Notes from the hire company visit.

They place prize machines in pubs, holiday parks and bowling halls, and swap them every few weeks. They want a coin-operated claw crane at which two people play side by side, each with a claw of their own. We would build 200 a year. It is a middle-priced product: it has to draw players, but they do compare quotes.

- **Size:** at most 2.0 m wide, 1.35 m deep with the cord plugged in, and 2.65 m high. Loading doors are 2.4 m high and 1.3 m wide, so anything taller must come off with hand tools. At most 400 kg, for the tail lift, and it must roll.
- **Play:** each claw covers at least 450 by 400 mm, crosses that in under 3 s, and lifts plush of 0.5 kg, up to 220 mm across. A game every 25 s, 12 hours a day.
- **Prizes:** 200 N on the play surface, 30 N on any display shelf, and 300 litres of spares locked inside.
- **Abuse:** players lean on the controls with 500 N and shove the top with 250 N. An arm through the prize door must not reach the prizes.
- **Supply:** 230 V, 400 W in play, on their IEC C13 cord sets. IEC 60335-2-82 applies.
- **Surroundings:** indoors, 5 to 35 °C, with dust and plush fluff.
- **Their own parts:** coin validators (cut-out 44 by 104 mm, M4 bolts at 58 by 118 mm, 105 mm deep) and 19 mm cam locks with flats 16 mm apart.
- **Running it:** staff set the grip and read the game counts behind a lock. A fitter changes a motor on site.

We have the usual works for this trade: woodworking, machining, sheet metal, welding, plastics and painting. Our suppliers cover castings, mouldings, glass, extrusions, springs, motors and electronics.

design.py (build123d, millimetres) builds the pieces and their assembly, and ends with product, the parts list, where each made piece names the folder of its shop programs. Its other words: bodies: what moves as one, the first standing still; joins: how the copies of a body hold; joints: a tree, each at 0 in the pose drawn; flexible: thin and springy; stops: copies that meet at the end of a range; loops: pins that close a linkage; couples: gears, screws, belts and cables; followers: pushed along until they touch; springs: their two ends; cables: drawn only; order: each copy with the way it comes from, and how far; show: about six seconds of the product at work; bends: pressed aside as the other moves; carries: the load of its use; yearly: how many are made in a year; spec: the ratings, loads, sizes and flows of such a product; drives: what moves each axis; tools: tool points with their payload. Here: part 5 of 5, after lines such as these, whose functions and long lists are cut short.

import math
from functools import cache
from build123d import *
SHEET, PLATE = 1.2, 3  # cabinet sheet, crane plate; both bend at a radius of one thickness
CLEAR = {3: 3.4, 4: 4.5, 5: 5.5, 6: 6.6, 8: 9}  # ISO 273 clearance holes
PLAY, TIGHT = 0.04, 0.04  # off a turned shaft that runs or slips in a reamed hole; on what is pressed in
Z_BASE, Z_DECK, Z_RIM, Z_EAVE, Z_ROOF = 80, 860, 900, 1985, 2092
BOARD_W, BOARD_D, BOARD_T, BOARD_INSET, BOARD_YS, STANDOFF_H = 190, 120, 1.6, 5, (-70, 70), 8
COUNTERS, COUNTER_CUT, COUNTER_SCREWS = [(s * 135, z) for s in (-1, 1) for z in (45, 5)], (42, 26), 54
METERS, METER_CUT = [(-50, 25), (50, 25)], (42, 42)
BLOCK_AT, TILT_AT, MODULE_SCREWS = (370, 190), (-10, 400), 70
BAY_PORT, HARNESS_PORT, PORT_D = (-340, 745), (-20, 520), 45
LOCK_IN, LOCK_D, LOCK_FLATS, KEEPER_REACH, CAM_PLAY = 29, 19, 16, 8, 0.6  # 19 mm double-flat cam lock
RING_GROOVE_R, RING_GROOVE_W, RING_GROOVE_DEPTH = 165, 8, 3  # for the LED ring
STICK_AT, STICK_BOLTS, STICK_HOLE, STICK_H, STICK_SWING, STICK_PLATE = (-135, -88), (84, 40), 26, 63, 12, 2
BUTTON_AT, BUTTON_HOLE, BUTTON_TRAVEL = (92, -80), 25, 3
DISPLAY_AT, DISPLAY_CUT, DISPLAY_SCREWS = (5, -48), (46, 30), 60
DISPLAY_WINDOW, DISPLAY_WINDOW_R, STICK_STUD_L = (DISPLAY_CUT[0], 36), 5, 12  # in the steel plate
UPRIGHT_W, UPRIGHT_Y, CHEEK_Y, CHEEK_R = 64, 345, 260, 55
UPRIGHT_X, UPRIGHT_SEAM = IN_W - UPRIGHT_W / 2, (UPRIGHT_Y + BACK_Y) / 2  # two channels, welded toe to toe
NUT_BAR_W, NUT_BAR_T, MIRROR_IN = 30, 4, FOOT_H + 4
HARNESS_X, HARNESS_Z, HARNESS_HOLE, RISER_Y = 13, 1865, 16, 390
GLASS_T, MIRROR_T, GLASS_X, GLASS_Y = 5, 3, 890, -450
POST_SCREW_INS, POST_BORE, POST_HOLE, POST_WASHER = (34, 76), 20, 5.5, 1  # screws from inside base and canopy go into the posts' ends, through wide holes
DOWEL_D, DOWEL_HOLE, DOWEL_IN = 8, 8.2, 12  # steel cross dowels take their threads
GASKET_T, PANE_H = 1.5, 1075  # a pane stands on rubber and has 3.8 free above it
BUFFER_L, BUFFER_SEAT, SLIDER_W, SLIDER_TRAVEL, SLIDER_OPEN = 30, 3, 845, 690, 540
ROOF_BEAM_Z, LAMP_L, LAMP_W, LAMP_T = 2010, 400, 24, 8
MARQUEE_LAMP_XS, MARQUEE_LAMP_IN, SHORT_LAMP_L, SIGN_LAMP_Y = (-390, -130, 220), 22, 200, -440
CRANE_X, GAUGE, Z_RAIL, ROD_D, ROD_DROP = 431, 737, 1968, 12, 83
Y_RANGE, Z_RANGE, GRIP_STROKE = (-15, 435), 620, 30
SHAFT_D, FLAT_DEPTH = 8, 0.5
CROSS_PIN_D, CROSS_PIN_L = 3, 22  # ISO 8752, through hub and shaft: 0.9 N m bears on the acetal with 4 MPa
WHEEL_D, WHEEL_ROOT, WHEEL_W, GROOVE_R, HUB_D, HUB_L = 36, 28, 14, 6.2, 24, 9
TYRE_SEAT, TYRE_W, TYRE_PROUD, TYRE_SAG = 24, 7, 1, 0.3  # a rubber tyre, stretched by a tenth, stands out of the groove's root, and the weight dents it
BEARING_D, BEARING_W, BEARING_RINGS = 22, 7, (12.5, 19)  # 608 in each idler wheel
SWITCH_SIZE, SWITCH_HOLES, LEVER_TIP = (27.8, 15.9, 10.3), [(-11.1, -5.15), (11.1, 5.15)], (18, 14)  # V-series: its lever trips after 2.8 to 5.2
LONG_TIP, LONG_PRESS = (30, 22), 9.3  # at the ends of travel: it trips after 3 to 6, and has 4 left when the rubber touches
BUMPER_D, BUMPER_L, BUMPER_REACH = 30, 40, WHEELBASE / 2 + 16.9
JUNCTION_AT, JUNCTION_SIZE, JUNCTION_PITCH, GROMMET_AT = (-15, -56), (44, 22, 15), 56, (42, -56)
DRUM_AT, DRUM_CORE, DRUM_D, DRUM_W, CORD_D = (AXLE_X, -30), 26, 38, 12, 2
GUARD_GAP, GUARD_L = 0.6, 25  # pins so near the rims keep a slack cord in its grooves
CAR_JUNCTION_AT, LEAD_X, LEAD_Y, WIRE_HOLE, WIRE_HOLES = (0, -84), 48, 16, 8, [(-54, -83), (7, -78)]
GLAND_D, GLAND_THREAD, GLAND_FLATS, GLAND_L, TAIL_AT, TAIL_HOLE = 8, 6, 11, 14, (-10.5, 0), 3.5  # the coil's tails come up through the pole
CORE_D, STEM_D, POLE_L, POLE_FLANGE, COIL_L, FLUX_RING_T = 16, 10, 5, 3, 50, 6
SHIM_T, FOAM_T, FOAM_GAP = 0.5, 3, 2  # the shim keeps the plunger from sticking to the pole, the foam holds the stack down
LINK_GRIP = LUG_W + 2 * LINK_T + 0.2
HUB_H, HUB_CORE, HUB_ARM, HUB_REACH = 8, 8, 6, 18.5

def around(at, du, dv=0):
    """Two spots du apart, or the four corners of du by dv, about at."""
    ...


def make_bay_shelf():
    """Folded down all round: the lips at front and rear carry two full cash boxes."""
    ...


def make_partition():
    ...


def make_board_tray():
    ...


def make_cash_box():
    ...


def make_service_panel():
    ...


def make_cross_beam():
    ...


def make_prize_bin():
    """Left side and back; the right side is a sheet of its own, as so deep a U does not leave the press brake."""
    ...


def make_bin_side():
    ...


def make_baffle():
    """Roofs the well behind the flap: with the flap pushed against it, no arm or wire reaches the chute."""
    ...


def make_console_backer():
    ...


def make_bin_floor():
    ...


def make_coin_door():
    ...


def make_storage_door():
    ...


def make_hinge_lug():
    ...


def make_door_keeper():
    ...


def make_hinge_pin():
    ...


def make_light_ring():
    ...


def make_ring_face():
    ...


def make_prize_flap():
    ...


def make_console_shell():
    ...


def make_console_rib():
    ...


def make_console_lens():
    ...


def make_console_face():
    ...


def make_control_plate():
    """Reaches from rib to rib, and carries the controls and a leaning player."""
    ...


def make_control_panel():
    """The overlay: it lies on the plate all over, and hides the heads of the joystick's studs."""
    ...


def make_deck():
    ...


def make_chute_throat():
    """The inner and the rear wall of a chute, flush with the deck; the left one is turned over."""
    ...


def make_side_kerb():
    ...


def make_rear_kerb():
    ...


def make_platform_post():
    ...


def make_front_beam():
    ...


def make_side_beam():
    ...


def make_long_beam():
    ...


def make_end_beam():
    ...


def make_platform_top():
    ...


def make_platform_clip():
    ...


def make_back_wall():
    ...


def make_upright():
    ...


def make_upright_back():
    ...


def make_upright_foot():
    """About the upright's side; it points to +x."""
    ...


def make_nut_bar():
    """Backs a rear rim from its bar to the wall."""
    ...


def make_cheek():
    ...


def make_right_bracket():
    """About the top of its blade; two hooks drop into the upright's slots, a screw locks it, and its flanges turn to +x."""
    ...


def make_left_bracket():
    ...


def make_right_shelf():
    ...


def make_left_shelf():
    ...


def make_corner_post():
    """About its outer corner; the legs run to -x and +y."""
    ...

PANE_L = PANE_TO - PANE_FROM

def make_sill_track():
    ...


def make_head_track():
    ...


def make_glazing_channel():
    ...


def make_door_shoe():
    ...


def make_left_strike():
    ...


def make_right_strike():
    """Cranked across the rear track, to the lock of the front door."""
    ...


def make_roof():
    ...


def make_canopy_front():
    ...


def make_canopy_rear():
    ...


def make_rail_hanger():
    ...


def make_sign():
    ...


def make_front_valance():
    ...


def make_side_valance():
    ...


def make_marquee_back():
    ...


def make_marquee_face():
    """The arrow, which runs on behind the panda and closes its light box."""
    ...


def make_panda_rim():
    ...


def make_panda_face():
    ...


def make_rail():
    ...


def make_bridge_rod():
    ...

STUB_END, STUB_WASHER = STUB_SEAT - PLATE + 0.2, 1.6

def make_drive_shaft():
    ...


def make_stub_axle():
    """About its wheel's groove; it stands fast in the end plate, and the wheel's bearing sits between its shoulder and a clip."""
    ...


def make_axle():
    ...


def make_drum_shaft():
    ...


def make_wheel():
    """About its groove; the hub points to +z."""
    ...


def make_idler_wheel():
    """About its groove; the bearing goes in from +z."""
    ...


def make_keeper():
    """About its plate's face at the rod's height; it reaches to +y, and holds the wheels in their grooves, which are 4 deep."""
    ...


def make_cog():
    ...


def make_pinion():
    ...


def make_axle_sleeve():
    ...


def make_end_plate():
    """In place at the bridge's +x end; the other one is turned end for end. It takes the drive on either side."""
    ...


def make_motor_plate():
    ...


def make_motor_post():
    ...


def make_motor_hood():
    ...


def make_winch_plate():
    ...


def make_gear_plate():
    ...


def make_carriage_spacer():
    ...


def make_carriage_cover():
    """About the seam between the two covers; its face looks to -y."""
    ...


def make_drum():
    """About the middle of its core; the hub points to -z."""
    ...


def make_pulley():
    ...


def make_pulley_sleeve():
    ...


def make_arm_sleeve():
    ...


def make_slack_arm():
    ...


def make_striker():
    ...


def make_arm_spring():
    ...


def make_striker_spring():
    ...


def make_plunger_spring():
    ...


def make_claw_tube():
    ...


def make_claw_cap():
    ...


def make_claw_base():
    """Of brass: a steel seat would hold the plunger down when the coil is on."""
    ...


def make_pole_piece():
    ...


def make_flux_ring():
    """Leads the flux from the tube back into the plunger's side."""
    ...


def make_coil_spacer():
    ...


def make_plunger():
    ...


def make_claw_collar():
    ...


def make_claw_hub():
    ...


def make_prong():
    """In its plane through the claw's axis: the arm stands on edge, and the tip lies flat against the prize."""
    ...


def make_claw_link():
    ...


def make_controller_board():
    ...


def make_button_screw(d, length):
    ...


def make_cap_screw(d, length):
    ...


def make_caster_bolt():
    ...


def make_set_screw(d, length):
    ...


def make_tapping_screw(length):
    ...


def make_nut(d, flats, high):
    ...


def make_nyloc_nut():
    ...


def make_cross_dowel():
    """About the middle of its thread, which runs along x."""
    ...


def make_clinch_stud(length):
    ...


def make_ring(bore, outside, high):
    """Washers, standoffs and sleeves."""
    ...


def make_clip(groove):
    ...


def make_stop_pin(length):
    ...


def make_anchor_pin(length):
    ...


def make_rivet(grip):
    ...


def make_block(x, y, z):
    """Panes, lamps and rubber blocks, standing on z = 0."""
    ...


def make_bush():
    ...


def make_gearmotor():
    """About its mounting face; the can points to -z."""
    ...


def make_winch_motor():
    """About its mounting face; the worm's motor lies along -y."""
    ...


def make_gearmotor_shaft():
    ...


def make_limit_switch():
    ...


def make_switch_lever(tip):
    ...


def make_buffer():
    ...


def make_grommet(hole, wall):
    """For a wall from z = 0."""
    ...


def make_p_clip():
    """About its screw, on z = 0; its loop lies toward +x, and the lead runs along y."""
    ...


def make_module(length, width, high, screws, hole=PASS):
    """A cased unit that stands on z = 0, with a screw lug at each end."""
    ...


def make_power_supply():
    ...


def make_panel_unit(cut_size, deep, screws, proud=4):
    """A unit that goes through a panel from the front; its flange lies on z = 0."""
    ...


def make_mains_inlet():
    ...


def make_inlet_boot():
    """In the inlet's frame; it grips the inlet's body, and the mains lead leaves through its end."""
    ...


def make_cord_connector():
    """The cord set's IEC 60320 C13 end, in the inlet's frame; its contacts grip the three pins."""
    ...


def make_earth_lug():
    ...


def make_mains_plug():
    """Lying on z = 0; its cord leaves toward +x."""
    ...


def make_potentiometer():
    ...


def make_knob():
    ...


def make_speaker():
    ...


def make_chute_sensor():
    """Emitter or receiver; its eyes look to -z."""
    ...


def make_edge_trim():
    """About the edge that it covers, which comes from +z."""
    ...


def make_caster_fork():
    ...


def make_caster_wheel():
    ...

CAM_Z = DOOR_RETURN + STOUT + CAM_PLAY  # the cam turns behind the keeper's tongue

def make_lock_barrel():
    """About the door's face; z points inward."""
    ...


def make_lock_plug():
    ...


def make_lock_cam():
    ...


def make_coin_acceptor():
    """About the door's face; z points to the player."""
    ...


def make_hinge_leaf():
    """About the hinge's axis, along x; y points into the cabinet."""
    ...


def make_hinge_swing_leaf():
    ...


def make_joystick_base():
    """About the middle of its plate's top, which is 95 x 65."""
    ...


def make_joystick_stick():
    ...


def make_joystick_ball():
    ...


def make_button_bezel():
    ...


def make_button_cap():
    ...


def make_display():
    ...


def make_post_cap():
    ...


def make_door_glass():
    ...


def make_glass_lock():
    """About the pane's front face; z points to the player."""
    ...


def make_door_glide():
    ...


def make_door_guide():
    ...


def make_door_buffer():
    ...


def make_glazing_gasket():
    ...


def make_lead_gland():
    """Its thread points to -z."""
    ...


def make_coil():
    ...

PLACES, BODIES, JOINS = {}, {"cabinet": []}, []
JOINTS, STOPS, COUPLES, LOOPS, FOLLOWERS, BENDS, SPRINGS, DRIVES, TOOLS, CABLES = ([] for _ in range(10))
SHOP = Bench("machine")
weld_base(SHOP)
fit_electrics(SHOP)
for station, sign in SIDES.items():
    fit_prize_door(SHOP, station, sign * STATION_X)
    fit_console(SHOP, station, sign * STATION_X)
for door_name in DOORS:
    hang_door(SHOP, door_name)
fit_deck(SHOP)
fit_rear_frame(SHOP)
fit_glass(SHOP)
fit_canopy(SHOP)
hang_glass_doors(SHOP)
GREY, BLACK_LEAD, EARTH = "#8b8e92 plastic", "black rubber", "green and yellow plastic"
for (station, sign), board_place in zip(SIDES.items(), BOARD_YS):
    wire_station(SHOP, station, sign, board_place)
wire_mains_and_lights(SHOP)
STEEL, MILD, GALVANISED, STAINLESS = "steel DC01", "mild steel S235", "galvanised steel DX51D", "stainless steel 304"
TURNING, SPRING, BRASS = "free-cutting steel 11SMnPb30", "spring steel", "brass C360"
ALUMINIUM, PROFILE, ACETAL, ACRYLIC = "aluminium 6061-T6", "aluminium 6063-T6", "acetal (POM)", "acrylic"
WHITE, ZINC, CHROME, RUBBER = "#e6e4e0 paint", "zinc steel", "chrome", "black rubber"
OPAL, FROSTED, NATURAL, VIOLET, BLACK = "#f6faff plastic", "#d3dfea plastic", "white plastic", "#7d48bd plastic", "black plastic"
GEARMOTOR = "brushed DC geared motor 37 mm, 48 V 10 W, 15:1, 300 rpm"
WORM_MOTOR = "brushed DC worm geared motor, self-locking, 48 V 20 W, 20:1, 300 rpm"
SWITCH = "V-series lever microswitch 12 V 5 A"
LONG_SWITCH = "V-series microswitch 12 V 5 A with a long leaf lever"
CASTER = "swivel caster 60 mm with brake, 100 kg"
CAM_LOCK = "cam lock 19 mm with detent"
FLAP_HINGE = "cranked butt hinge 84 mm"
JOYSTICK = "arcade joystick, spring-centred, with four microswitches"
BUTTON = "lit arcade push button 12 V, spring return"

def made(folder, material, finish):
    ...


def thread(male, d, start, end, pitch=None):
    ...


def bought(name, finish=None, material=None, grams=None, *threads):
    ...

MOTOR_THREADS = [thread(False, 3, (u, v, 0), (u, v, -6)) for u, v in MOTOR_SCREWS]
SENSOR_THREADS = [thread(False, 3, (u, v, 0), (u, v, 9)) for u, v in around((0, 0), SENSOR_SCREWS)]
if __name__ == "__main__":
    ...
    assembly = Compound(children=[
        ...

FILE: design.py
        *[at * make_bay_shelf() for at in PLACES["Bay shelf"]],  # Bay shelf
        *[at * make_partition() for at in PLACES["Partition"]],  # Partition
        *[at * make_service_panel() for at in PLACES["Service panel"]],  # Service panel
        *[at * make_cross_beam() for at in PLACES["Cross beam"]],  # Cross beam
        *[at * make_prize_bin() for at in PLACES["Prize bin"]],  # Prize bin
        *[at * make_bin_side() for at in PLACES["Bin side"]],  # Bin side
        *[at * make_baffle() for at in PLACES["Baffle"]],  # Baffle
        *[at * make_console_backer() for at in PLACES["Console backer"]],  # Console backer
        *[at * make_bin_floor() for at in PLACES["Bin floor"]],  # Bin floor
        *[at * make_board_tray() for at in PLACES["Board tray"]],  # Board tray
        *[at * make_cash_box() for at in PLACES["Cash box"]],  # Cash box
        *[at * make_controller_board() for at in PLACES["Controller board"]],  # Controller board
        *[at * make_coin_door() for at in PLACES["Coin door"]],  # Coin door
        *[at * make_storage_door() for at in PLACES["Storage door"]],  # Storage door
        *[at * make_hinge_lug() for at in PLACES["Hinge lug"]],  # Hinge lug
        *[at * make_door_keeper() for at in PLACES["Door keeper"]],  # Door keeper
        *[at * make_hinge_pin() for at in PLACES["Hinge pin"]],  # Hinge pin
        *[at * make_light_ring() for at in PLACES["Light ring"]],  # Light ring
        *[at * make_ring_face() for at in PLACES["Ring face"]],  # Ring face
        *[at * make_prize_flap() for at in PLACES["Prize flap"]],  # Prize flap
        *[at * make_console_shell() for at in PLACES["Console shell"]],  # Console shell
        *[at * make_console_rib() for at in PLACES["Console rib"]],  # Console rib
        *[at * make_console_lens() for at in PLACES["Console lens"]],  # Console lens
        *[at * make_console_face() for at in PLACES["Console face"]],  # Console face
        *[at * make_control_plate() for at in PLACES["Control plate"]],  # Control plate
        *[at * make_control_panel() for at in PLACES["Control panel"]],  # Control panel
        *[at * make_deck() for at in PLACES["Deck"]],  # Deck
        *[at * make_chute_throat() for at in PLACES["Chute throat"]],  # Chute throat
        *[at * make_side_kerb() for at in PLACES["Side kerb"]],  # Side kerb
        *[at * make_rear_kerb() for at in PLACES["Rear kerb"]],  # Rear kerb
        *[at * make_platform_post() for at in PLACES["Platform post"]],  # Platform post
        *[at * make_front_beam() for at in PLACES["Front beam"]],  # Front beam
        *[at * make_side_beam() for at in PLACES["Side beam"]],  # Side beam
        *[at * make_long_beam() for at in PLACES["Long beam"]],  # Long beam
        *[at * make_end_beam() for at in PLACES["End beam"]],  # End beam
        *[at * make_platform_top() for at in PLACES["Platform top"]],  # Platform top
        *[at * make_platform_clip() for at in PLACES["Platform clip"]],  # Platform clip
        *[at * make_back_wall() for at in PLACES["Back wall"]],  # Back wall
        *[at * make_upright() for at in PLACES["Upright"]],  # Upright
        *[at * make_upright_back() for at in PLACES["Upright back"]],  # Upright back
        *[at * make_upright_foot() for at in PLACES["Upright foot"]],  # Upright foot
        *[at * make_nut_bar() for at in PLACES["Nut bar"]],  # Nut bar
        *[at * make_cheek() for at in PLACES["Cheek"]],  # Cheek
        *[at * make_left_bracket() for at in PLACES["Left bracket"]],  # Left bracket
        *[at * make_right_bracket() for at in PLACES["Right bracket"]],  # Right bracket
        *[at * make_left_shelf() for at in PLACES["Left shelf"]],  # Left shelf
        *[at * make_right_shelf() for at in PLACES["Right shelf"]],  # Right shelf
        *[at * make_corner_post() for at in PLACES["Corner post"]],  # Corner post

        *[at * make_sill_track() for at in PLACES["Sill track"]],  # Sill track
        *[at * make_head_track() for at in PLACES["Head track"]],  # Head track
        *[at * make_glazing_channel() for at in PLACES["Glazing channel"]],  # Glazing channel
        *[at * make_door_shoe() for at in PLACES["Door shoe"]],  # Door shoe
        *[at * make_left_strike() for at in PLACES["Left strike"]],  # Left strike
        *[at * make_right_strike() for at in PLACES["Right strike"]],  # Right strike
        *[at * make_roof() for at in PLACES["Roof"]],  # Roof
        *[at * make_canopy_front() for at in PLACES["Canopy front"]],  # Canopy front
        *[at * make_canopy_rear() for at in PLACES["Canopy rear"]],  # Canopy rear
        *[at * make_rail_hanger() for at in PLACES["Rail hanger"]],  # Rail hanger
        *[at * make_sign() for at in PLACES["Sign"]],  # Sign
        *[at * make_front_valance() for at in PLACES["Front valance"]],  # Front valance
        *[at * make_side_valance() for at in PLACES["Side valance"]],  # Side valance
        *[at * make_marquee_back() for at in PLACES["Marquee back"]],  # Marquee back
        *[at * make_marquee_face() for at in PLACES["Marquee face"]],  # Marquee face
        *[at * make_panda_rim() for at in PLACES["Panda rim"]],  # Panda rim
        *[at * make_panda_face() for at in PLACES["Panda face"]],  # Panda face
        *[at * make_rail() for at in PLACES["Rail"]],  # Rail
        *[at * make_bridge_rod() for at in PLACES["Bridge rod"]],  # Bridge rod
        *[at * make_drive_shaft() for at in PLACES["Drive shaft"]],  # Drive shaft
        *[at * make_stub_axle() for at in PLACES["Stub axle"]],  # Stub axle
        *[at * make_axle() for at in PLACES["Axle"]],  # Axle
        *[at * make_drum_shaft() for at in PLACES["Drum shaft"]],  # Drum shaft
        *[at * make_wheel() for at in PLACES["Wheel"]],  # Wheel
        *[at * make_idler_wheel() for at in PLACES["Idler wheel"]],  # Idler wheel
        *[at * make_cog() for at in PLACES["Cog"]],  # Cog
        *[at * make_pinion() for at in PLACES["Pinion"]],  # Pinion
        *[at * make_axle_sleeve() for at in PLACES["Axle sleeve"]],  # Axle sleeve
        *[at * make_end_plate() for at in PLACES["End plate"]],  # End plate
        *[at * make_keeper() for at in PLACES["Keeper"]],  # Keeper
        *[at * make_motor_plate() for at in PLACES["Motor plate"]],  # Motor plate
        *[at * make_motor_post() for at in PLACES["Motor post"]],  # Motor post
        *[at * make_motor_hood() for at in PLACES["Motor hood"]],  # Motor hood
        *[at * make_winch_plate() for at in PLACES["Winch plate"]],  # Winch plate
        *[at * make_gear_plate() for at in PLACES["Gear plate"]],  # Gear plate
        *[at * make_carriage_spacer() for at in PLACES["Carriage spacer"]],  # Carriage spacer
        *[at * make_carriage_cover() for at in PLACES["Carriage cover"]],  # Carriage cover
        *[at * make_drum() for at in PLACES["Drum"]],  # Drum
        *[at * make_pulley() for at in PLACES["Pulley"]],  # Pulley
        *[at * make_pulley_sleeve() for at in PLACES["Pulley sleeve"]],  # Pulley sleeve
        *[at * make_arm_sleeve() for at in PLACES["Arm sleeve"]],  # Arm sleeve
        *[at * make_slack_arm() for at in PLACES["Slack arm"]],  # Slack arm
        *[at * make_striker() for at in PLACES["Striker"]],  # Striker
        *[at * make_arm_spring() for at in PLACES["Arm spring"]],  # Arm spring
        *[at * make_striker_spring() for at in PLACES["Striker spring"]],  # Striker spring
        *[at * make_plunger_spring() for at in PLACES["Plunger spring"]],  # Plunger spring
        *[at * make_claw_tube() for at in PLACES["Claw tube"]],  # Claw tube
        *[at * make_claw_cap() for at in PLACES["Claw cap"]],  # Claw cap
        *[at * make_claw_base() for at in PLACES["Claw base"]],  # Claw base
        *[at * make_coil_spacer() for at in PLACES["Coil spacer"]],  # Coil spacer
        *[at * make_flux_ring() for at in PLACES["Flux ring"]],  # Flux ring
        *[at * make_pole_piece() for at in PLACES["Pole piece"]],  # Pole piece
        *[at * make_plunger() for at in PLACES["Plunger"]],  # Plunger
        *[at * make_claw_collar() for at in PLACES["Claw collar"]],  # Claw collar
        *[at * make_claw_hub() for at in PLACES["Claw hub"]],  # Claw hub
        *[at * make_prong() for at in PLACES["Prong"]],  # Prong
        *[at * make_claw_link() for at in PLACES["Claw link"]],  # Claw link
        *[at * make_button_screw(3, 5) for at in PLACES["Screw M3x5"]],  # Screw M3x5
        *[at * make_button_screw(3, 6) for at in PLACES["Screw M3x6"]],  # Screw M3x6
        *[at * make_button_screw(3, 8) for at in PLACES["Screw M3x8"]],  # Screw M3x8
        *[at * make_button_screw(3, 12) for at in PLACES["Screw M3x12"]],  # Screw M3x12
        *[at * make_button_screw(3, 14) for at in PLACES["Screw M3x14"]],  # Screw M3x14
        *[at * make_button_screw(3, 20) for at in PLACES["Screw M3x20"]],  # Screw M3x20
        *[at * make_button_screw(4, 8) for at in PLACES["Screw M4x8"]],  # Screw M4x8
        *[at * make_button_screw(4, 10) for at in PLACES["Screw M4x10"]],  # Screw M4x10
        *[at * make_button_screw(4, 12) for at in PLACES["Screw M4x12"]],  # Screw M4x12
        *[at * make_button_screw(4, 20) for at in PLACES["Screw M4x20"]],  # Screw M4x20
        *[at * make_button_screw(6, 12) for at in PLACES["Screw M6x12"]],  # Screw M6x12
        *[at * make_cap_screw(3, 30) for at in PLACES["Screw M3x30"]],  # Screw M3x30
        *[at * make_cap_screw(5, 16) for at in PLACES["Screw M5x16"]],  # Screw M5x16
        *[at * make_caster_bolt() for at in PLACES["Caster bolt"]],  # Caster bolt
        *[at * make_set_screw(3, 5) for at in PLACES["Set screw M3x5"]],  # Set screw M3x5
        *[at * make_ring(0.6 * CROSS_PIN_D, CROSS_PIN_D + TIGHT, CROSS_PIN_L) for at in PLACES["Cross pin"]],  # Cross pin
        *[at * make_tapping_screw(9.5) for at in PLACES["Tapping screw 3.5x9.5"]],  # Tapping screw 3.5x9.5
        *[at * make_tapping_screw(13) for at in PLACES["Tapping screw 3.5x13"]],  # Tapping screw 3.5x13
        *[at * make_tapping_screw(16) for at in PLACES["Tapping screw 3.5x16"]],  # Tapping screw 3.5x16
        *[at * make_nut(4, 7, 3.2) for at in PLACES["Nut M4"]],  # Nut M4
        *[at * make_nyloc_nut() for at in PLACES["Nyloc nut M4"]],  # Nyloc nut M4
        *[at * make_nut(6, 11, 5) for at in PLACES["Weld nut"]],  # Weld nut
        *[at * make_cross_dowel() for at in PLACES["Cross dowel"]],  # Cross dowel
        *[at * make_clinch_stud(10) for at in PLACES["Clinch stud"]],  # Clinch stud
        *[at * make_clinch_stud(STICK_STUD_L) for at in PLACES["Joystick stud"]],  # Joystick stud
        *[at * make_button_screw(4, 10) for at in PLACES["Earth stud"]],  # Earth stud
        *[at * make_ring(4.3, 8, 0.5) for at in PLACES["Lock washer"]],  # Lock washer
        *[at * make_earth_lug() for at in PLACES["Earth lug"]],  # Earth lug
        *[at * make_cord_connector() for at in PLACES["Cord connector"]],  # Cord connector
        *[at * make_mains_plug() for at in PLACES["Mains plug"]],  # Mains plug
        *[at * make_ring(6.4, 12, 1.6) for at in PLACES["Hinge washer"]],  # Hinge washer
        *[at * make_ring(6.4, 18, STUB_WASHER) for at in PLACES["Stub washer"]],  # Stub washer
        *[at * make_ring(4.3, 12, POST_WASHER) for at in PLACES["Post washer"]],  # Post washer
        *[at * make_ring(3, 4.2, STANDOFF_H) for at in PLACES["Standoff"]],  # Standoff
        *[at * make_clip(5) for at in PLACES["Clip 5"]],  # Clip 5
        *[at * make_clip(7) for at in PLACES["Clip 7"]],  # Clip 7
        *[at * make_stop_pin(12) for at in PLACES["Stop pin"]],  # Stop pin
        *[at * make_stop_pin(GUARD_L) for at in PLACES["Guard pin"]],  # Guard pin
        *[at * make_anchor_pin(13) for at in PLACES["Anchor pin 4x13"]],  # Anchor pin 4x13
        *[at * make_anchor_pin(19) for at in PLACES["Anchor pin 4x19"]],  # Anchor pin 4x19
        *[at * make_rivet(LINK_GRIP) for at in PLACES["Rivet 2.5x5.2"]],  # Rivet 2.5x5.2
        *[at * make_rivet(HUB_ARM) for at in PLACES["Rivet 2.5x6"]],  # Rivet 2.5x6
        *[at * make_ring(3.2, 8, 3) for at in PLACES["Spacer 3"]],  # Spacer 3
        *[at * make_ring(3.2, 8, 6) for at in PLACES["Spacer 6"]],  # Spacer 6
        *[at * make_bush() for at in PLACES["Bush"]],  # Bush
        *[at * make_ring(SHAFT_D, BEARING_RINGS[0], BEARING_W) for at in PLACES["Bearing inner ring"]],  # Bearing inner ring
        *[at * make_ring(BEARING_RINGS[0] + 0.1, BEARING_D, BEARING_W) for at in PLACES["Bearing outer ring"]],  # Bearing outer ring
        *[at * make_ring(TYRE_SEAT - 0.4, WHEEL_ROOT + 2 * TYRE_SAG, TYRE_W) for at in PLACES["Tyre"]],  # Tyre
        *[at * make_gearmotor() for at in PLACES["Gearmotor"]],  # Gearmotor
        *[at * make_gearmotor_shaft() for at in PLACES["Gearmotor shaft"]],  # Gearmotor shaft
        *[at * make_winch_motor() for at in PLACES["Winch motor"]],  # Winch motor
        *[at * make_gearmotor_shaft() for at in PLACES["Winch motor shaft"]],  # Winch motor shaft
        *[at * make_limit_switch() for at in PLACES["Limit switch"]],  # Limit switch
        *[at * make_switch_lever(LEVER_TIP) for at in PLACES["Switch lever"]],  # Switch lever
        *[at * make_limit_switch() for at in PLACES["Travel switch"]],  # Travel switch
        *[at * make_switch_lever(LONG_TIP) for at in PLACES["Travel lever"]],  # Travel lever
        *[at * make_coil() for at in PLACES["Coil"]],  # Coil
        *[at * make_ring(4, CORE_D - 2, SHIM_T) for at in PLACES["Pole shim"]],  # Pole shim
        *[at * make_ring(26, 34, FOAM_T) for at in PLACES["Foam washer"]],  # Foam washer
        *[at * make_lead_gland() for at in PLACES["Lead gland"]],  # Lead gland
        *[at * make_ring(ROD_D - 0.4, BUMPER_D, BUMPER_L) for at in PLACES["Rail bumper"]],  # Rail bumper
        *[at * make_buffer() for at in PLACES["Buffer"]],  # Buffer
        *[at * make_grommet(HARNESS_HOLE, SHEET) for at in PLACES["Sheet grommet"]],  # Sheet grommet
        *[at * make_grommet(PORT_D, SHEET) for at in PLACES["Port grommet"]],  # Port grommet
        *[at * make_grommet(HARNESS_HOLE, PLATE) for at in PLACES["Plate grommet"]],  # Plate grommet
        *[at * make_grommet(WIRE_HOLE, PLATE) for at in PLACES["Small grommet"]],  # Small grommet
        *[at * make_p_clip() for at in PLACES["Cable clip"]],  # Cable clip
        *[at * make_module(*JUNCTION_SIZE, JUNCTION_PITCH, CLEAR[3]) for at in PLACES["Junction block"]],  # Junction block
        *[at * make_caster_fork() for at in PLACES["Caster fork"]],  # Caster fork
        *[at * make_caster_wheel() for at in PLACES["Caster wheel"]],  # Caster wheel
        *[at * make_power_supply() for at in PLACES["Power supply"]],  # Power supply
        *[at * make_mains_inlet() for at in PLACES["Mains inlet"]],  # Mains inlet
        *[at * make_inlet_boot() for at in PLACES["Inlet boot"]],  # Inlet boot
        *[at * make_module(56, 30, 24, MODULE_SCREWS) for at in PLACES["Mains terminal block"]],  # Mains terminal block
        *[at * make_module(56, 44, 22, MODULE_SCREWS) for at in PLACES["Light controller"]],  # Light controller
        *[at * make_module(50, 70, 30, MODULE_SCREWS) for at in PLACES["Tilt switch"]],  # Tilt switch
        *[at * make_speaker() for at in PLACES["Speaker"]],  # Speaker
        *[at * make_chute_sensor() for at in PLACES["Chute emitter"]],  # Chute emitter
        *[at * make_chute_sensor() for at in PLACES["Chute sensor"]],  # Chute sensor
        *[at * make_panel_unit(COUNTER_CUT, 45, COUNTER_SCREWS) for at in PLACES["Counter"]],  # Counter
        *[at * make_panel_unit(METER_CUT, 25, COUNTER_SCREWS, 10) for at in PLACES["Voltmeter"]],  # Voltmeter
        *[at * make_potentiometer() for at in PLACES["Potentiometer"]],  # Potentiometer
        *[at * make_nut(8, 11, 2) for at in PLACES["Potentiometer nut"]],  # Potentiometer nut
        *[at * make_knob() for at in PLACES["Knob"]],  # Knob
        *[at * make_coin_acceptor() for at in PLACES["Coin acceptor"]],  # Coin acceptor
        *[at * make_lock_barrel() for at in PLACES["Lock barrel"]],  # Lock barrel
        *[at * make_lock_plug() for at in PLACES["Lock plug"]],  # Lock plug
        *[at * make_nut(LOCK_D, 22, 3) for at in PLACES["Lock nut"]],  # Lock nut
        *[at * make_lock_cam() for at in PLACES["Lock cam"]],  # Lock cam
        *[at * make_ring(2 * RING_GROOVE_R - 7, 2 * RING_GROOVE_R + 7, 2) for at in PLACES["LED ring"]],  # LED ring
        *[at * make_block(LAMP_L, LAMP_W, LAMP_T) for at in PLACES["Lamp"]],  # Lamp
        *[at * make_block(SHORT_LAMP_L, LAMP_W, LAMP_T) for at in PLACES["Short lamp"]],  # Short lamp
        *[at * make_hinge_leaf() for at in PLACES["Hinge leaf"]],  # Hinge leaf
        *[at * make_hinge_swing_leaf() for at in PLACES["Hinge swing leaf"]],  # Hinge swing leaf
        *[at * make_joystick_base() for at in PLACES["Joystick base"]],  # Joystick base
        *[at * make_joystick_stick() for at in PLACES["Joystick stick"]],  # Joystick stick
        *[at * make_joystick_ball() for at in PLACES["Joystick ball"]],  # Joystick ball
        *[at * make_button_bezel() for at in PLACES["Button bezel"]],  # Button bezel
        *[at * make_button_cap() for at in PLACES["Button cap"]],  # Button cap
        *[at * make_nut(24, 32, 8) for at in PLACES["Button nut"]],  # Button nut
        *[at * make_display() for at in PLACES["Display"]],  # Display
        *[at * make_post_cap() for at in PLACES["Post cap"]],  # Post cap
        *[at * make_edge_trim() for at in PLACES["Edge trim"]],  # Edge trim
        *[at * make_block(UPRIGHT_X - UPRIGHT_W - 4, Z_EAVE - Z_RIM - 2 * MIRROR_IN, MIRROR_T) for at in PLACES["Mirror"]],  # Mirror
        *[at * make_block(PANE_L, GLASS_T, PANE_H) for at in PLACES["Side pane"]],  # Side pane
        *[at * make_glazing_gasket() for at in PLACES["Glazing gasket"]],  # Glazing gasket
        *[at * make_door_glass() for at in PLACES["Door glass"]],  # Door glass
        *[at * make_door_glide() for at in PLACES["Door glide"]],  # Door glide
        *[at * make_door_guide() for at in PLACES["Door guide"]],  # Door guide
        *[at * make_door_buffer() for at in PLACES["Door buffer"]],  # Door buffer
        *[at * make_glass_lock() for at in PLACES["Glass lock"]],  # Glass lock
        *[at * make_ring(19, 28, 4) for at in PLACES["Glass lock nut"]],  # Glass lock nut
    ])

FEED = math.radians((DRUM_CORE + CORD_D) / 2)
product = {
    "name": "Two-player claw crane",
    "yearly": 200,
    "pieces": {
        "Front panel": made("front_panel", STEEL, WHITE),
        "Rear panel": made("rear_panel", STEEL, WHITE),
        "Rim bar": made("rim_bar", MILD, WHITE),
        "Service hatch": made("service_hatch", STEEL, WHITE),
        "Left side panel": made("left_side_panel", STEEL, WHITE),
        "Right side panel": made("right_side_panel", STEEL, WHITE),
        "Floor": made("floor", STEEL, WHITE),
        "Floor channel": made("floor_channel", MILD, WHITE),
        "Caster pad": made("caster_pad", MILD, WHITE),
        "Bulkhead": made("bulkhead", STEEL, WHITE),
        "Bay shelf": made("bay_shelf", STEEL, WHITE),
        "Partition": made("partition", STEEL, WHITE),
        "Service panel": made("service_panel", STEEL, WHITE),
        "Cross beam": made("cross_beam", MILD, WHITE),
        "Prize bin": made("prize_bin", STEEL, WHITE),
        "Bin side": made("bin_side", STEEL, WHITE),
        "Baffle": made("baffle", STEEL, WHITE),
        "Console backer": made("console_backer", MILD, WHITE),
        "Bin floor": made("bin_floor", STEEL, WHITE),
        "Board tray": made("board_tray", GALVANISED, ZINC),
        "Cash box": made("cash_box", GALVANISED, ZINC),
        "Controller board": made("controller_board", "FR4", "green plastic"),
        "Coin door": made("coin_door", STEEL, WHITE),
        "Storage door": made("storage_door", STEEL, WHITE),
        "Hinge lug": made("hinge_lug", MILD, WHITE),
        "Door keeper": made("door_keeper", MILD, WHITE),
        "Hinge pin": made("hinge_pin", TURNING, ZINC),
        "Light ring": made("light_ring", ACRYLIC, OPAL),
        "Ring face": made("ring_face", STEEL, WHITE),
        "Prize flap": made("prize_flap", ACRYLIC, "#77819b plastic"),
        "Console shell": made("console_shell", STEEL, WHITE),
        "Console rib": made("console_rib", MILD, WHITE),
        "Console lens": made("console_lens", ACRYLIC, OPAL),
        "Console face": made("console_face", STEEL, WHITE),
        "Control plate": made("control_plate", MILD, "#d8488a paint"),
        "Control panel": made("control_panel", ACRYLIC, "#d8488a plastic"),
        "Deck": made("deck", STEEL, WHITE),
        "Chute throat": made("chute_throat", STEEL, WHITE),
        "Side kerb": made("side_kerb", STEEL, WHITE),
        "Rear kerb": made("rear_kerb", STEEL, WHITE),
        "Platform post": made("platform_post", MILD, WHITE),
        "Front beam": made("front_beam", MILD, WHITE),
        "Side beam": made("side_beam", MILD, WHITE),
        "Long beam": made("long_beam", MILD, WHITE),
        "End beam": made("end_beam", MILD, WHITE),
        "Platform top": made("platform_top", ACRYLIC, FROSTED),
        "Platform clip": made("platform_clip", STAINLESS, "stainless steel"),
        "Back wall": made("back_wall", STEEL, WHITE),
        "Upright": made("upright", STEEL, WHITE),
        "Upright back": made("upright_back", STEEL, WHITE),
        "Upright foot": made("upright_foot", MILD, WHITE),
        "Nut bar": made("nut_bar", MILD, WHITE),
        "Cheek": made("cheek", STEEL, WHITE),
        "Left bracket": made("left_bracket", STEEL, WHITE),
        "Right bracket": made("right_bracket", STEEL, WHITE),
        "Left shelf": made("left_shelf", ACRYLIC, FROSTED),
        "Right shelf": made("right_shelf", ACRYLIC, FROSTED),
        "Corner post": made("corner_post", ACRYLIC, "clear"),
        "Sill track": made("sill_track", PROFILE, "aluminium"),
        "Head track": made("head_track", PROFILE, "aluminium"),
        "Glazing channel": made("glazing_channel", PROFILE, "aluminium"),
        "Door shoe": made("door_shoe", PROFILE, "aluminium"),
        "Left strike": made("left_strike", STAINLESS, "stainless steel"),
        "Right strike": made("right_strike", STAINLESS, "stainless steel"),
        "Roof": made("roof", STEEL, WHITE),
        "Canopy front": made("canopy_front", STEEL, WHITE),
        "Canopy rear": made("canopy_rear", STEEL, WHITE),
        "Rail hanger": made("rail_hanger", MILD, WHITE),
        "Sign": made("sign", ACRYLIC, "#e6e4e0 plastic"),
        "Front valance": made("front_valance", ACRYLIC, VIOLET),
        "Side valance": made("side_valance", ACRYLIC, VIOLET),
        "Marquee back": made("marquee_back", STEEL, WHITE),
        "Marquee face": made("marquee_face", ACRYLIC, "#e6e4e0 plastic"),
        "Panda rim": made("panda_rim", ACRYLIC, BLACK),
        "Panda face": made("panda_face", ACRYLIC, OPAL),
        "Rail": made("rail", TURNING, CHROME),
        "Bridge rod": made("bridge_rod", TURNING, CHROME),
        "Drive shaft": made("drive_shaft", TURNING, CHROME),
        "Stub axle": made("stub_axle", TURNING, ZINC),
        "Axle": made("axle", TURNING, CHROME),
        "Drum shaft": made("drum_shaft", TURNING, CHROME),
        "Wheel": made("wheel", ACETAL, NATURAL),
        "Idler wheel": made("idler_wheel", ACETAL, NATURAL),
        "Cog": made("cog", ACETAL, NATURAL),
        "Pinion": made("pinion", BRASS, "brass"),
        "Axle sleeve": made("axle_sleeve", ACETAL, NATURAL),
        "End plate": made("end_plate", MILD, ZINC),
        "Keeper": made("keeper", MILD, ZINC),
        "Motor plate": made("motor_plate", MILD, ZINC),
        "Motor post": made("motor_post", ALUMINIUM, "aluminium"),
        "Motor hood": made("motor_hood", STEEL, WHITE),
        "Winch plate": made("winch_plate", MILD, ZINC),
        "Gear plate": made("gear_plate", MILD, ZINC),
        "Carriage spacer": made("carriage_spacer", ALUMINIUM, "aluminium"),
        "Carriage cover": made("carriage_cover", STAINLESS, CHROME),
        "Drum": made("drum", ACETAL, NATURAL),
        "Pulley": made("pulley", ACETAL, NATURAL),
        "Pulley sleeve": made("pulley_sleeve", BRASS, "brass"),
        "Arm sleeve": made("arm_sleeve", BRASS, "brass"),
        "Slack arm": made("slack_arm", MILD, ZINC),
        "Striker": made("striker", TURNING, ZINC),
        "Arm spring": made("arm_spring", SPRING, "steel"),
        "Striker spring": made("striker_spring", SPRING, "steel"),
        "Plunger spring": made("plunger_spring", SPRING, "steel"),
        "Claw tube": made("claw_tube", MILD, CHROME),
        "Claw cap": made("claw_cap", ALUMINIUM, "aluminium"),
        "Claw base": made("claw_base", BRASS, CHROME),
        "Coil spacer": made("coil_spacer", ALUMINIUM, "aluminium"),
        "Flux ring": made("flux_ring", TURNING, ZINC),
        "Pole piece": made("pole_piece", TURNING, ZINC),
        "Plunger": made("plunger", TURNING, CHROME),
        "Claw collar": made("claw_collar", ALUMINIUM, "aluminium"),
        "Claw hub": made("claw_hub", ALUMINIUM, "aluminium"),
        "Prong": made("prong", STAINLESS, CHROME),
        "Claw link": made("claw_link", STAINLESS, CHROME),
        "Screw M3x5": bought("ISO7380 M3x5"),
        "Screw M3x6": bought("ISO7380 M3x6"),
        "Screw M3x8": bought("ISO7380 M3x8"),
        "Screw M3x12": bought("ISO7380 M3x12"),
        "Screw M3x14": bought("ISO7380 M3x14"),
        "Screw M3x20": bought("ISO7380 M3x20"),
        "Screw M4x8": bought("ISO7380 M4x8"),
        "Screw M4x10": bought("ISO7380 M4x10"),
        "Screw M4x12": bought("ISO7380 M4x12"),
        "Screw M4x20": bought("ISO7380 M4x20"),
        "Screw M6x12": bought("ISO7380 M6x12"),
        "Screw M3x30": bought("ISO4762 M3x30"),
        "Screw M5x16": bought("ISO4762 M5x16"),
        "Caster bolt": bought("ISO4017 M8x16"),
        "Set screw M3x5": bought("ISO4026 M3x5"),
        "Cross pin": bought("slotted spring pin ISO 8752 3 x 22", "blackened steel", "spring steel", 0.8),
        "Tapping screw 3.5x9.5": bought("TAPPING 3.5x9.5"),
        "Tapping screw 3.5x13": bought("TAPPING 3.5x13"),
        "Tapping screw 3.5x16": bought("TAPPING 3.5x16"),
        "Nut M4": bought("ISO4032 M4"),
        "Nyloc nut M4": bought("ISO10511 M4"),
        "Weld nut": bought("weld nut DIN 929 M6", "steel", "steel", 3, thread(False, 6, (0, 0, 0), (0, 0, 5))),
        "Cross dowel": bought("cross dowel nut M4, 8 x 8", ZINC, "steel", 2.4, thread(False, 4, (-DOWEL_D / 2, 0, 0), (DOWEL_D / 2, 0, 0))),
        "Clinch stud": bought("STUD M4x10"),
        "Joystick stud": bought("STUD M4x12"),
        "Earth stud": bought("ISO7380 M4x10"),
        "Lock washer": bought("serrated lock washer DIN 6798 A4.3", ZINC, "spring steel", 0.2),
        "Earth lug": bought("crimp ring terminal M4", "tin", "copper", 1),
        "Cord connector": bought("IEC C13 connector 250 V 10 A, moulded on the mains cord", BLACK, "PVC", 30),
        "Mains plug": bought("earthed mains plug CEE 7/7, 230 V, on a 3 x 1 mm2 cord set", BLACK, "PVC", 60),
        "Hinge washer": bought("NYLON M6"),
        "Stub washer": bought("large washer ISO 7093 M6", ZINC, "steel", 3),
        "Post washer": bought("large washer ISO 7093 M4", ZINC, "steel", 0.8),
        "Standoff": bought("STANDOFF M3x8"),
        "Clip 5": bought("DIN6799 5"),
        "Clip 7": bought("DIN6799 7"),
        "Stop pin": bought("grooved pin ISO 8745 4 x 12", "steel", "steel", 1),
        "Guard pin": bought("grooved pin ISO 8745 4 x 25", "steel", "steel", 2.5),
        "Anchor pin 4x13": bought("grooved pin with head, 4 x 13", "steel", "steel", 2),
        "Anchor pin 4x19": bought("grooved pin with head, 4 x 19", "steel", "steel", 2),
        "Rivet 2.5x5.2": bought("RIVET 2.5x5.2"),
        "Rivet 2.5x6": bought("RIVET 2.5x6"),
        "Spacer 3": bought("brass spacer 3.2 x 8 x 3", "brass", "brass", 1),
        "Spacer 6": bought("brass spacer 3.2 x 8 x 6", "brass", "brass", 2),
        "Bush": bought("flanged sintered bronze bush 8 x 12 x 8", "bronze", "sintered bronze", 5),
        "Bearing inner ring": bought("BEARING 608"),
        "Bearing outer ring": bought("BEARING 608"),
        "Tyre": bought("nitrile rubber tyre band, 22 bore x 2.4 x 7, 70 Shore A", RUBBER, "rubber", 1.5),
        "Gearmotor": bought(GEARMOTOR, ZINC, "steel", 260, *MOTOR_THREADS),
        "Gearmotor shaft": bought(GEARMOTOR, "steel", "steel", 8),
        "Winch motor": bought(WORM_MOTOR, ZINC, "steel", 340, *MOTOR_THREADS),
        "Winch motor shaft": bought(WORM_MOTOR, "steel", "steel", 8),
        "Limit switch": bought(SWITCH, "#b8281e plastic", "PBT", 6),
        "Switch lever": {**bought(SWITCH, "stainless steel", "stainless spring steel 301", 0.4), "flexible": True},
        "Travel switch": bought(LONG_SWITCH, "#b8281e plastic", "PBT", 6),
        "Travel lever": {**bought(LONG_SWITCH, "stainless steel", "stainless spring steel 301", 0.6), "flexible": True},
        "Coil": bought("solenoid coil 48 V 24 ohm on a necked bobbin, class F, 15% duty, with a self-resetting 110 C thermal cut-out in its winding", "copper", "copper", 125),
        "Pole shim": bought("self-adhesive polyester washer 4 x 14 x 0.5", NATURAL, "PET", 0.1),
        "Foam washer": bought("self-adhesive silicone foam washer 26 x 34 x 3", RUBBER, "foam", 0.5),
        "Lead gland": bought("cable gland M8 for a 5 mm lead", BLACK, "PA6", 3, thread(True, GLAND_D, (0, 0, 0), (0, 0, -GLAND_THREAD), 1.25)),
        "Rail bumper": bought("rubber sleeve 11.6 x 30 x 40", RUBBER, "rubber", 28),
        "Buffer": bought("rubber buffer 12 x 28 with M4 x 10 stud", RUBBER, "rubber", 5, thread(True, 4, (0, 0, 0), (0, 0, -10))),
        "Sheet grommet": bought("rubber grommet 12 x 16 x 1.2", RUBBER, "rubber", 1),
        "Port grommet": bought("rubber grommet 41 x 45 x 1.2", RUBBER, "rubber", 3),
        "Plate grommet": bought("rubber grommet 12 x 16 x 3", RUBBER, "rubber", 1),
        "Small grommet": bought("rubber grommet 4 x 8 x 3", RUBBER, "rubber", 0.3),
        "Cable clip": bought("nylon P-clip for a 3 mm cable, 9.5 wide", NATURAL, "PA6", 0.5),
        "Junction block": bought("16-way plug-in terminal block 48 V 6 A, with cover and cable clamps", NATURAL, "PA6", 18),
        "Caster fork": bought(CASTER, ZINC, "steel", 330),
        "Caster wheel": bought(CASTER, "#3a2a28 plastic", "PA6", 70),
        "Power supply": bought("enclosed power supply 230 V to 48 V 6.5 A and 12 V 4 A, 360 W, with terminal covers", "aluminium", "aluminium", 1000),
        "Mains inlet": bought("IEC C14 inlet 250 V 10 A with 4 A fuse and two-pole switch", BLACK, "PA6 V0", 35),
        "Inlet boot": bought("insulating boot for a switched IEC inlet, 250 V", BLACK, "rubber", 12),
        "Mains terminal block": bought("covered terminal block 250 V 16 A, 3 poles", BLACK, "PA6 V0", 45),
        "Light controller": bought("LED controller 12 V, two channels of 4 A with separate inputs", NATURAL, "ABS V0", 60),
        "Tilt switch": bought("pendulum tilt switch 12 V", ZINC, "steel", 70),
        "Speaker": bought("speaker 100 mm 8 ohm 5 W", BLACK, "steel", 230),
        "Chute emitter": bought("infrared prize curtain 12 V, emitter of five beams", BLACK, "ABS", 70, *SENSOR_THREADS),
        "Chute sensor": bought("infrared prize curtain 12 V, receiver of five beams", BLACK, "ABS", 70, *SENSOR_THREADS),
        "Counter": bought("seven-digit impulse counter 12 V", BLACK, "ABS", 55),
        "Voltmeter": bought("panel voltmeter 0 to 50 V", NATURAL, "ABS", 40),
        "Potentiometer": bought("potentiometer 10k 0.5 W", ZINC, "steel", 14, thread(True, 8, (0, 0, 0), (0, 0, 7), 0.75)),
        "Potentiometer nut": bought("panel nut M8 x 0.75", ZINC, "steel", 1, thread(False, 8, (0, 0, 0), (0, 0, 2), 0.75)),
        "Knob": bought("push-on knob for a knurled 6 mm shaft", BLACK, "ABS", 2),
        "Coin acceptor": bought("comparator coin acceptor 12 V", CHROME, "zinc", 380),
        "Lock barrel": bought(CAM_LOCK, CHROME, "zinc", 28, thread(True, LOCK_D, (0, 0, 0), (0, 0, CAM_Z - 1), 1)),
        "Lock plug": bought(CAM_LOCK, CHROME, "zinc", 16, thread(False, 4, (0, 0, CAM_Z + 1.9), (0, 0, CAM_Z - 8))),
        "Lock nut": bought("cam lock nut M19 x 1", ZINC, "steel", 4, thread(False, LOCK_D, (0, 0, 0), (0, 0, 3), 1)),
        "Lock cam": bought("straight cam 28 mm", ZINC, "steel", 9),
        "LED ring": bought("LED ring light 330 mm 12 V 5 W", OPAL, "FR4", 25),
        "Lamp": bought("self-adhesive LED bar 400 mm 12 V 6 W", OPAL, "aluminium", 70),
        "Short lamp": bought("self-adhesive LED bar 200 mm 12 V 3 W", OPAL, "aluminium", 35),
        "Hinge leaf": bought(FLAP_HINGE, "stainless steel", "stainless steel 304", 28),
        "Hinge swing leaf": bought(FLAP_HINGE, "stainless steel", "stainless steel 304", 26),
        "Joystick base": bought(JOYSTICK, BLACK, "PA6", 150),
        "Joystick stick": bought(JOYSTICK, CHROME, "steel", 35, thread(True, 6, (0, 0, STICK_H - 10), (0, 0, STICK_H))),
        "Joystick ball": bought("clear ball top 35 mm, M6", "clear", "acrylic", 26, thread(False, 6, (0, 0, 0), (0, 0, 12))),
        "Button bezel": bought(BUTTON, OPAL, "PC", 45, thread(True, 24, (0, 0, 0), (0, 0, -26), 2)),
        "Button cap": bought(BUTTON, "#5fe8b4 plastic", "PC", 15),
        "Button nut": bought("button ring nut M24 x 2", BLACK, "PA6", 4, thread(False, 24, (0, 0, 0), (0, 0, 8), 2)),
        "Display": bought("two-digit LED display module 5 V", BLACK, "ABS", 22,
                          *[thread(False, 3, (u, v, 0), (u, v, -8)) for u, v in around((0, 0), DISPLAY_SCREWS)]),
        "Post cap": bought("ribbed tube insert 40 x 40", NATURAL, "LDPE", 7),
        "Edge trim": bought("rubber edge trim 10 mm, cut to 490", RUBBER, "rubber", 40),
        "Mirror": bought("safety-backed mirror 3 mm, cut to size", CHROME, "glass", 6120),
        "Side pane": bought("tempered glass 5 mm, 696 x 1075", "clear", "glass", 9350),
        "Glazing gasket": bought("EPDM glazing gasket for 5 mm glass, cut to 696", GREY, "rubber EPDM", 40),
        "Door glass": bought("tempered glass 5 mm, 845 x 1043, drilled", "clear", "glass", 11010),
        "Door glide": bought("nylon glide for a sliding glass door", NATURAL, "PA6", 9),
        "Door guide": bought("nylon top guide for a 5 mm sliding glass door", NATURAL, "PA6", 3),
        "Door buffer": bought("screw-on rubber track stop 30 mm", RUBBER, "rubber", 2),
        "Glass lock": bought("flush plunger lock for sliding glass", CHROME, "zinc", 85, thread(True, 19, (0, 0, 0), (0, 0, -GLASS_T - 4), 1)),
        "Glass lock nut": bought("ring nut M19 x 1", CHROME, "zinc", 9, thread(False, 19, (0, 0, 0), (0, 0, 4), 1)),
    },
    "bodies": BODIES,
    "joins": JOINS,
    "joints": JOINTS,

    "stops": STOPS,
    "couples": COUPLES,
    "loops": LOOPS,
    "followers": FOLLOWERS,
    "bends": BENDS,
    "springs": SPRINGS,
    # Supply: 230 V, 1.8 A in play and 3.4 A with every drive stalled, by the inlet's 4 A fuse and two-pole switch, which cuts every drive,
    #   to the terminal block, the earth stud and two supplies; all of these are covered, and lie behind the partition.
    # 48 V, 6.5 A, a supply a station, for 5.8 A with the coil on and all three motors stalled: 2 x 1 mm2 to the board's J1 and its 6.3 A fuse F1.
    #   The board makes 12 V, 1 A (relays, counters, coin acceptor, prize curtain,
    #   button lamp, speaker) and 5 V, 0.1 A (controller, display, switches, knobs).
    # 12 V, 4 A, of each supply: one channel of the light controller; left 36 W in the showcase, right 43 W in sign, marquee, consoles and rings; 0.75 mm2.
    # Earth: from the terminal block to the base's stud, both supplies and the hatch; a strap to each steel door. Above the deck all is 48 V or less.
    # Y and X motors, 0.3 A, 1 A stalled; winch motor, 0.5 A, 1.5 A stalled: relays K1 to K3 reverse them, 100 V MOSFETs Q1 to Q3 pulse them,
    #   and the controller times them out. The winch's worm holds claw and prize without current.
    # Claw coil, 2 A: its own 2.5 A fuse F2, the cut-out in its winding, and 100 V MOSFET Q4, pulsed: 46 V to close and lift (2.4 s), then 15 V at most
    #   on the way home (4 s), which is 10 W over a game of 25 s, of the 14 W that it bears.
    # Six limit switches: optocouplers U4 to U9. There are no encoders, brakes or fans.
    #   All these go by J2, a 25-pin D-sub, and the grey 0.5 mm2 harness to the bridge's junction block, and on by the grey loop to the carriage's.
    # Joystick, button and display: J3. Coin acceptor: J4. Prize curtain and tilt switch: J5. Counters, voltmeter and knobs: J6. Speaker: J7. Black leads of 0.25 mm2.
    "cables": CABLES,
    "drives": DRIVES,
    "tools": TOOLS,
    "order": SHOP.steps,
    "show": [
        {"light": True, "seconds": 0.3},
        {"move": {"right glass door": SLIDER_OPEN}, "seconds": 0.6},
        {"move": {"right joystick.tilt": STICK_SWING, "right x": -400, "right y": 200, "left x": 300, "left y": 380}, "seconds": 1.2},
        {"move": {"right joystick.tilt": 0, "right button": BUTTON_TRAVEL, "right drum": 420 / FEED, "left drum": 420 / FEED}, "seconds": 1},
        {"move": {"right button": 0, "right grip": GRIP_STROKE, "left grip": GRIP_STROKE}, "seconds": 0.4},
        {"move": {"right drum": 0, "left drum": 0}, "seconds": 1},
        {"move": {"right x": 0, "right y": 0, "left x": 0, "left y": 0}, "seconds": 1.2},
        {"move": {"right grip": 0, "left grip": 0}, "seconds": 0.4},
        {"move": {"right flap": 60, "left flap": 60}, "seconds": 0.5},
    ],
    "carries": [{"on": [f"{side} shelf-{k}"], "newtons": 30} for side in ("Left", "Right") for k in (1, 2)] + [{"on": ["Platform top-1", "Platform top-2"], "newtons": 200}]
    + [{"on": [f"Control panel-{k}"], "newtons": 500} for k in (1, 2)],  # a player leans on it
    "spec": {"grams": 280000, "volts": 230, "watts": 400},
}
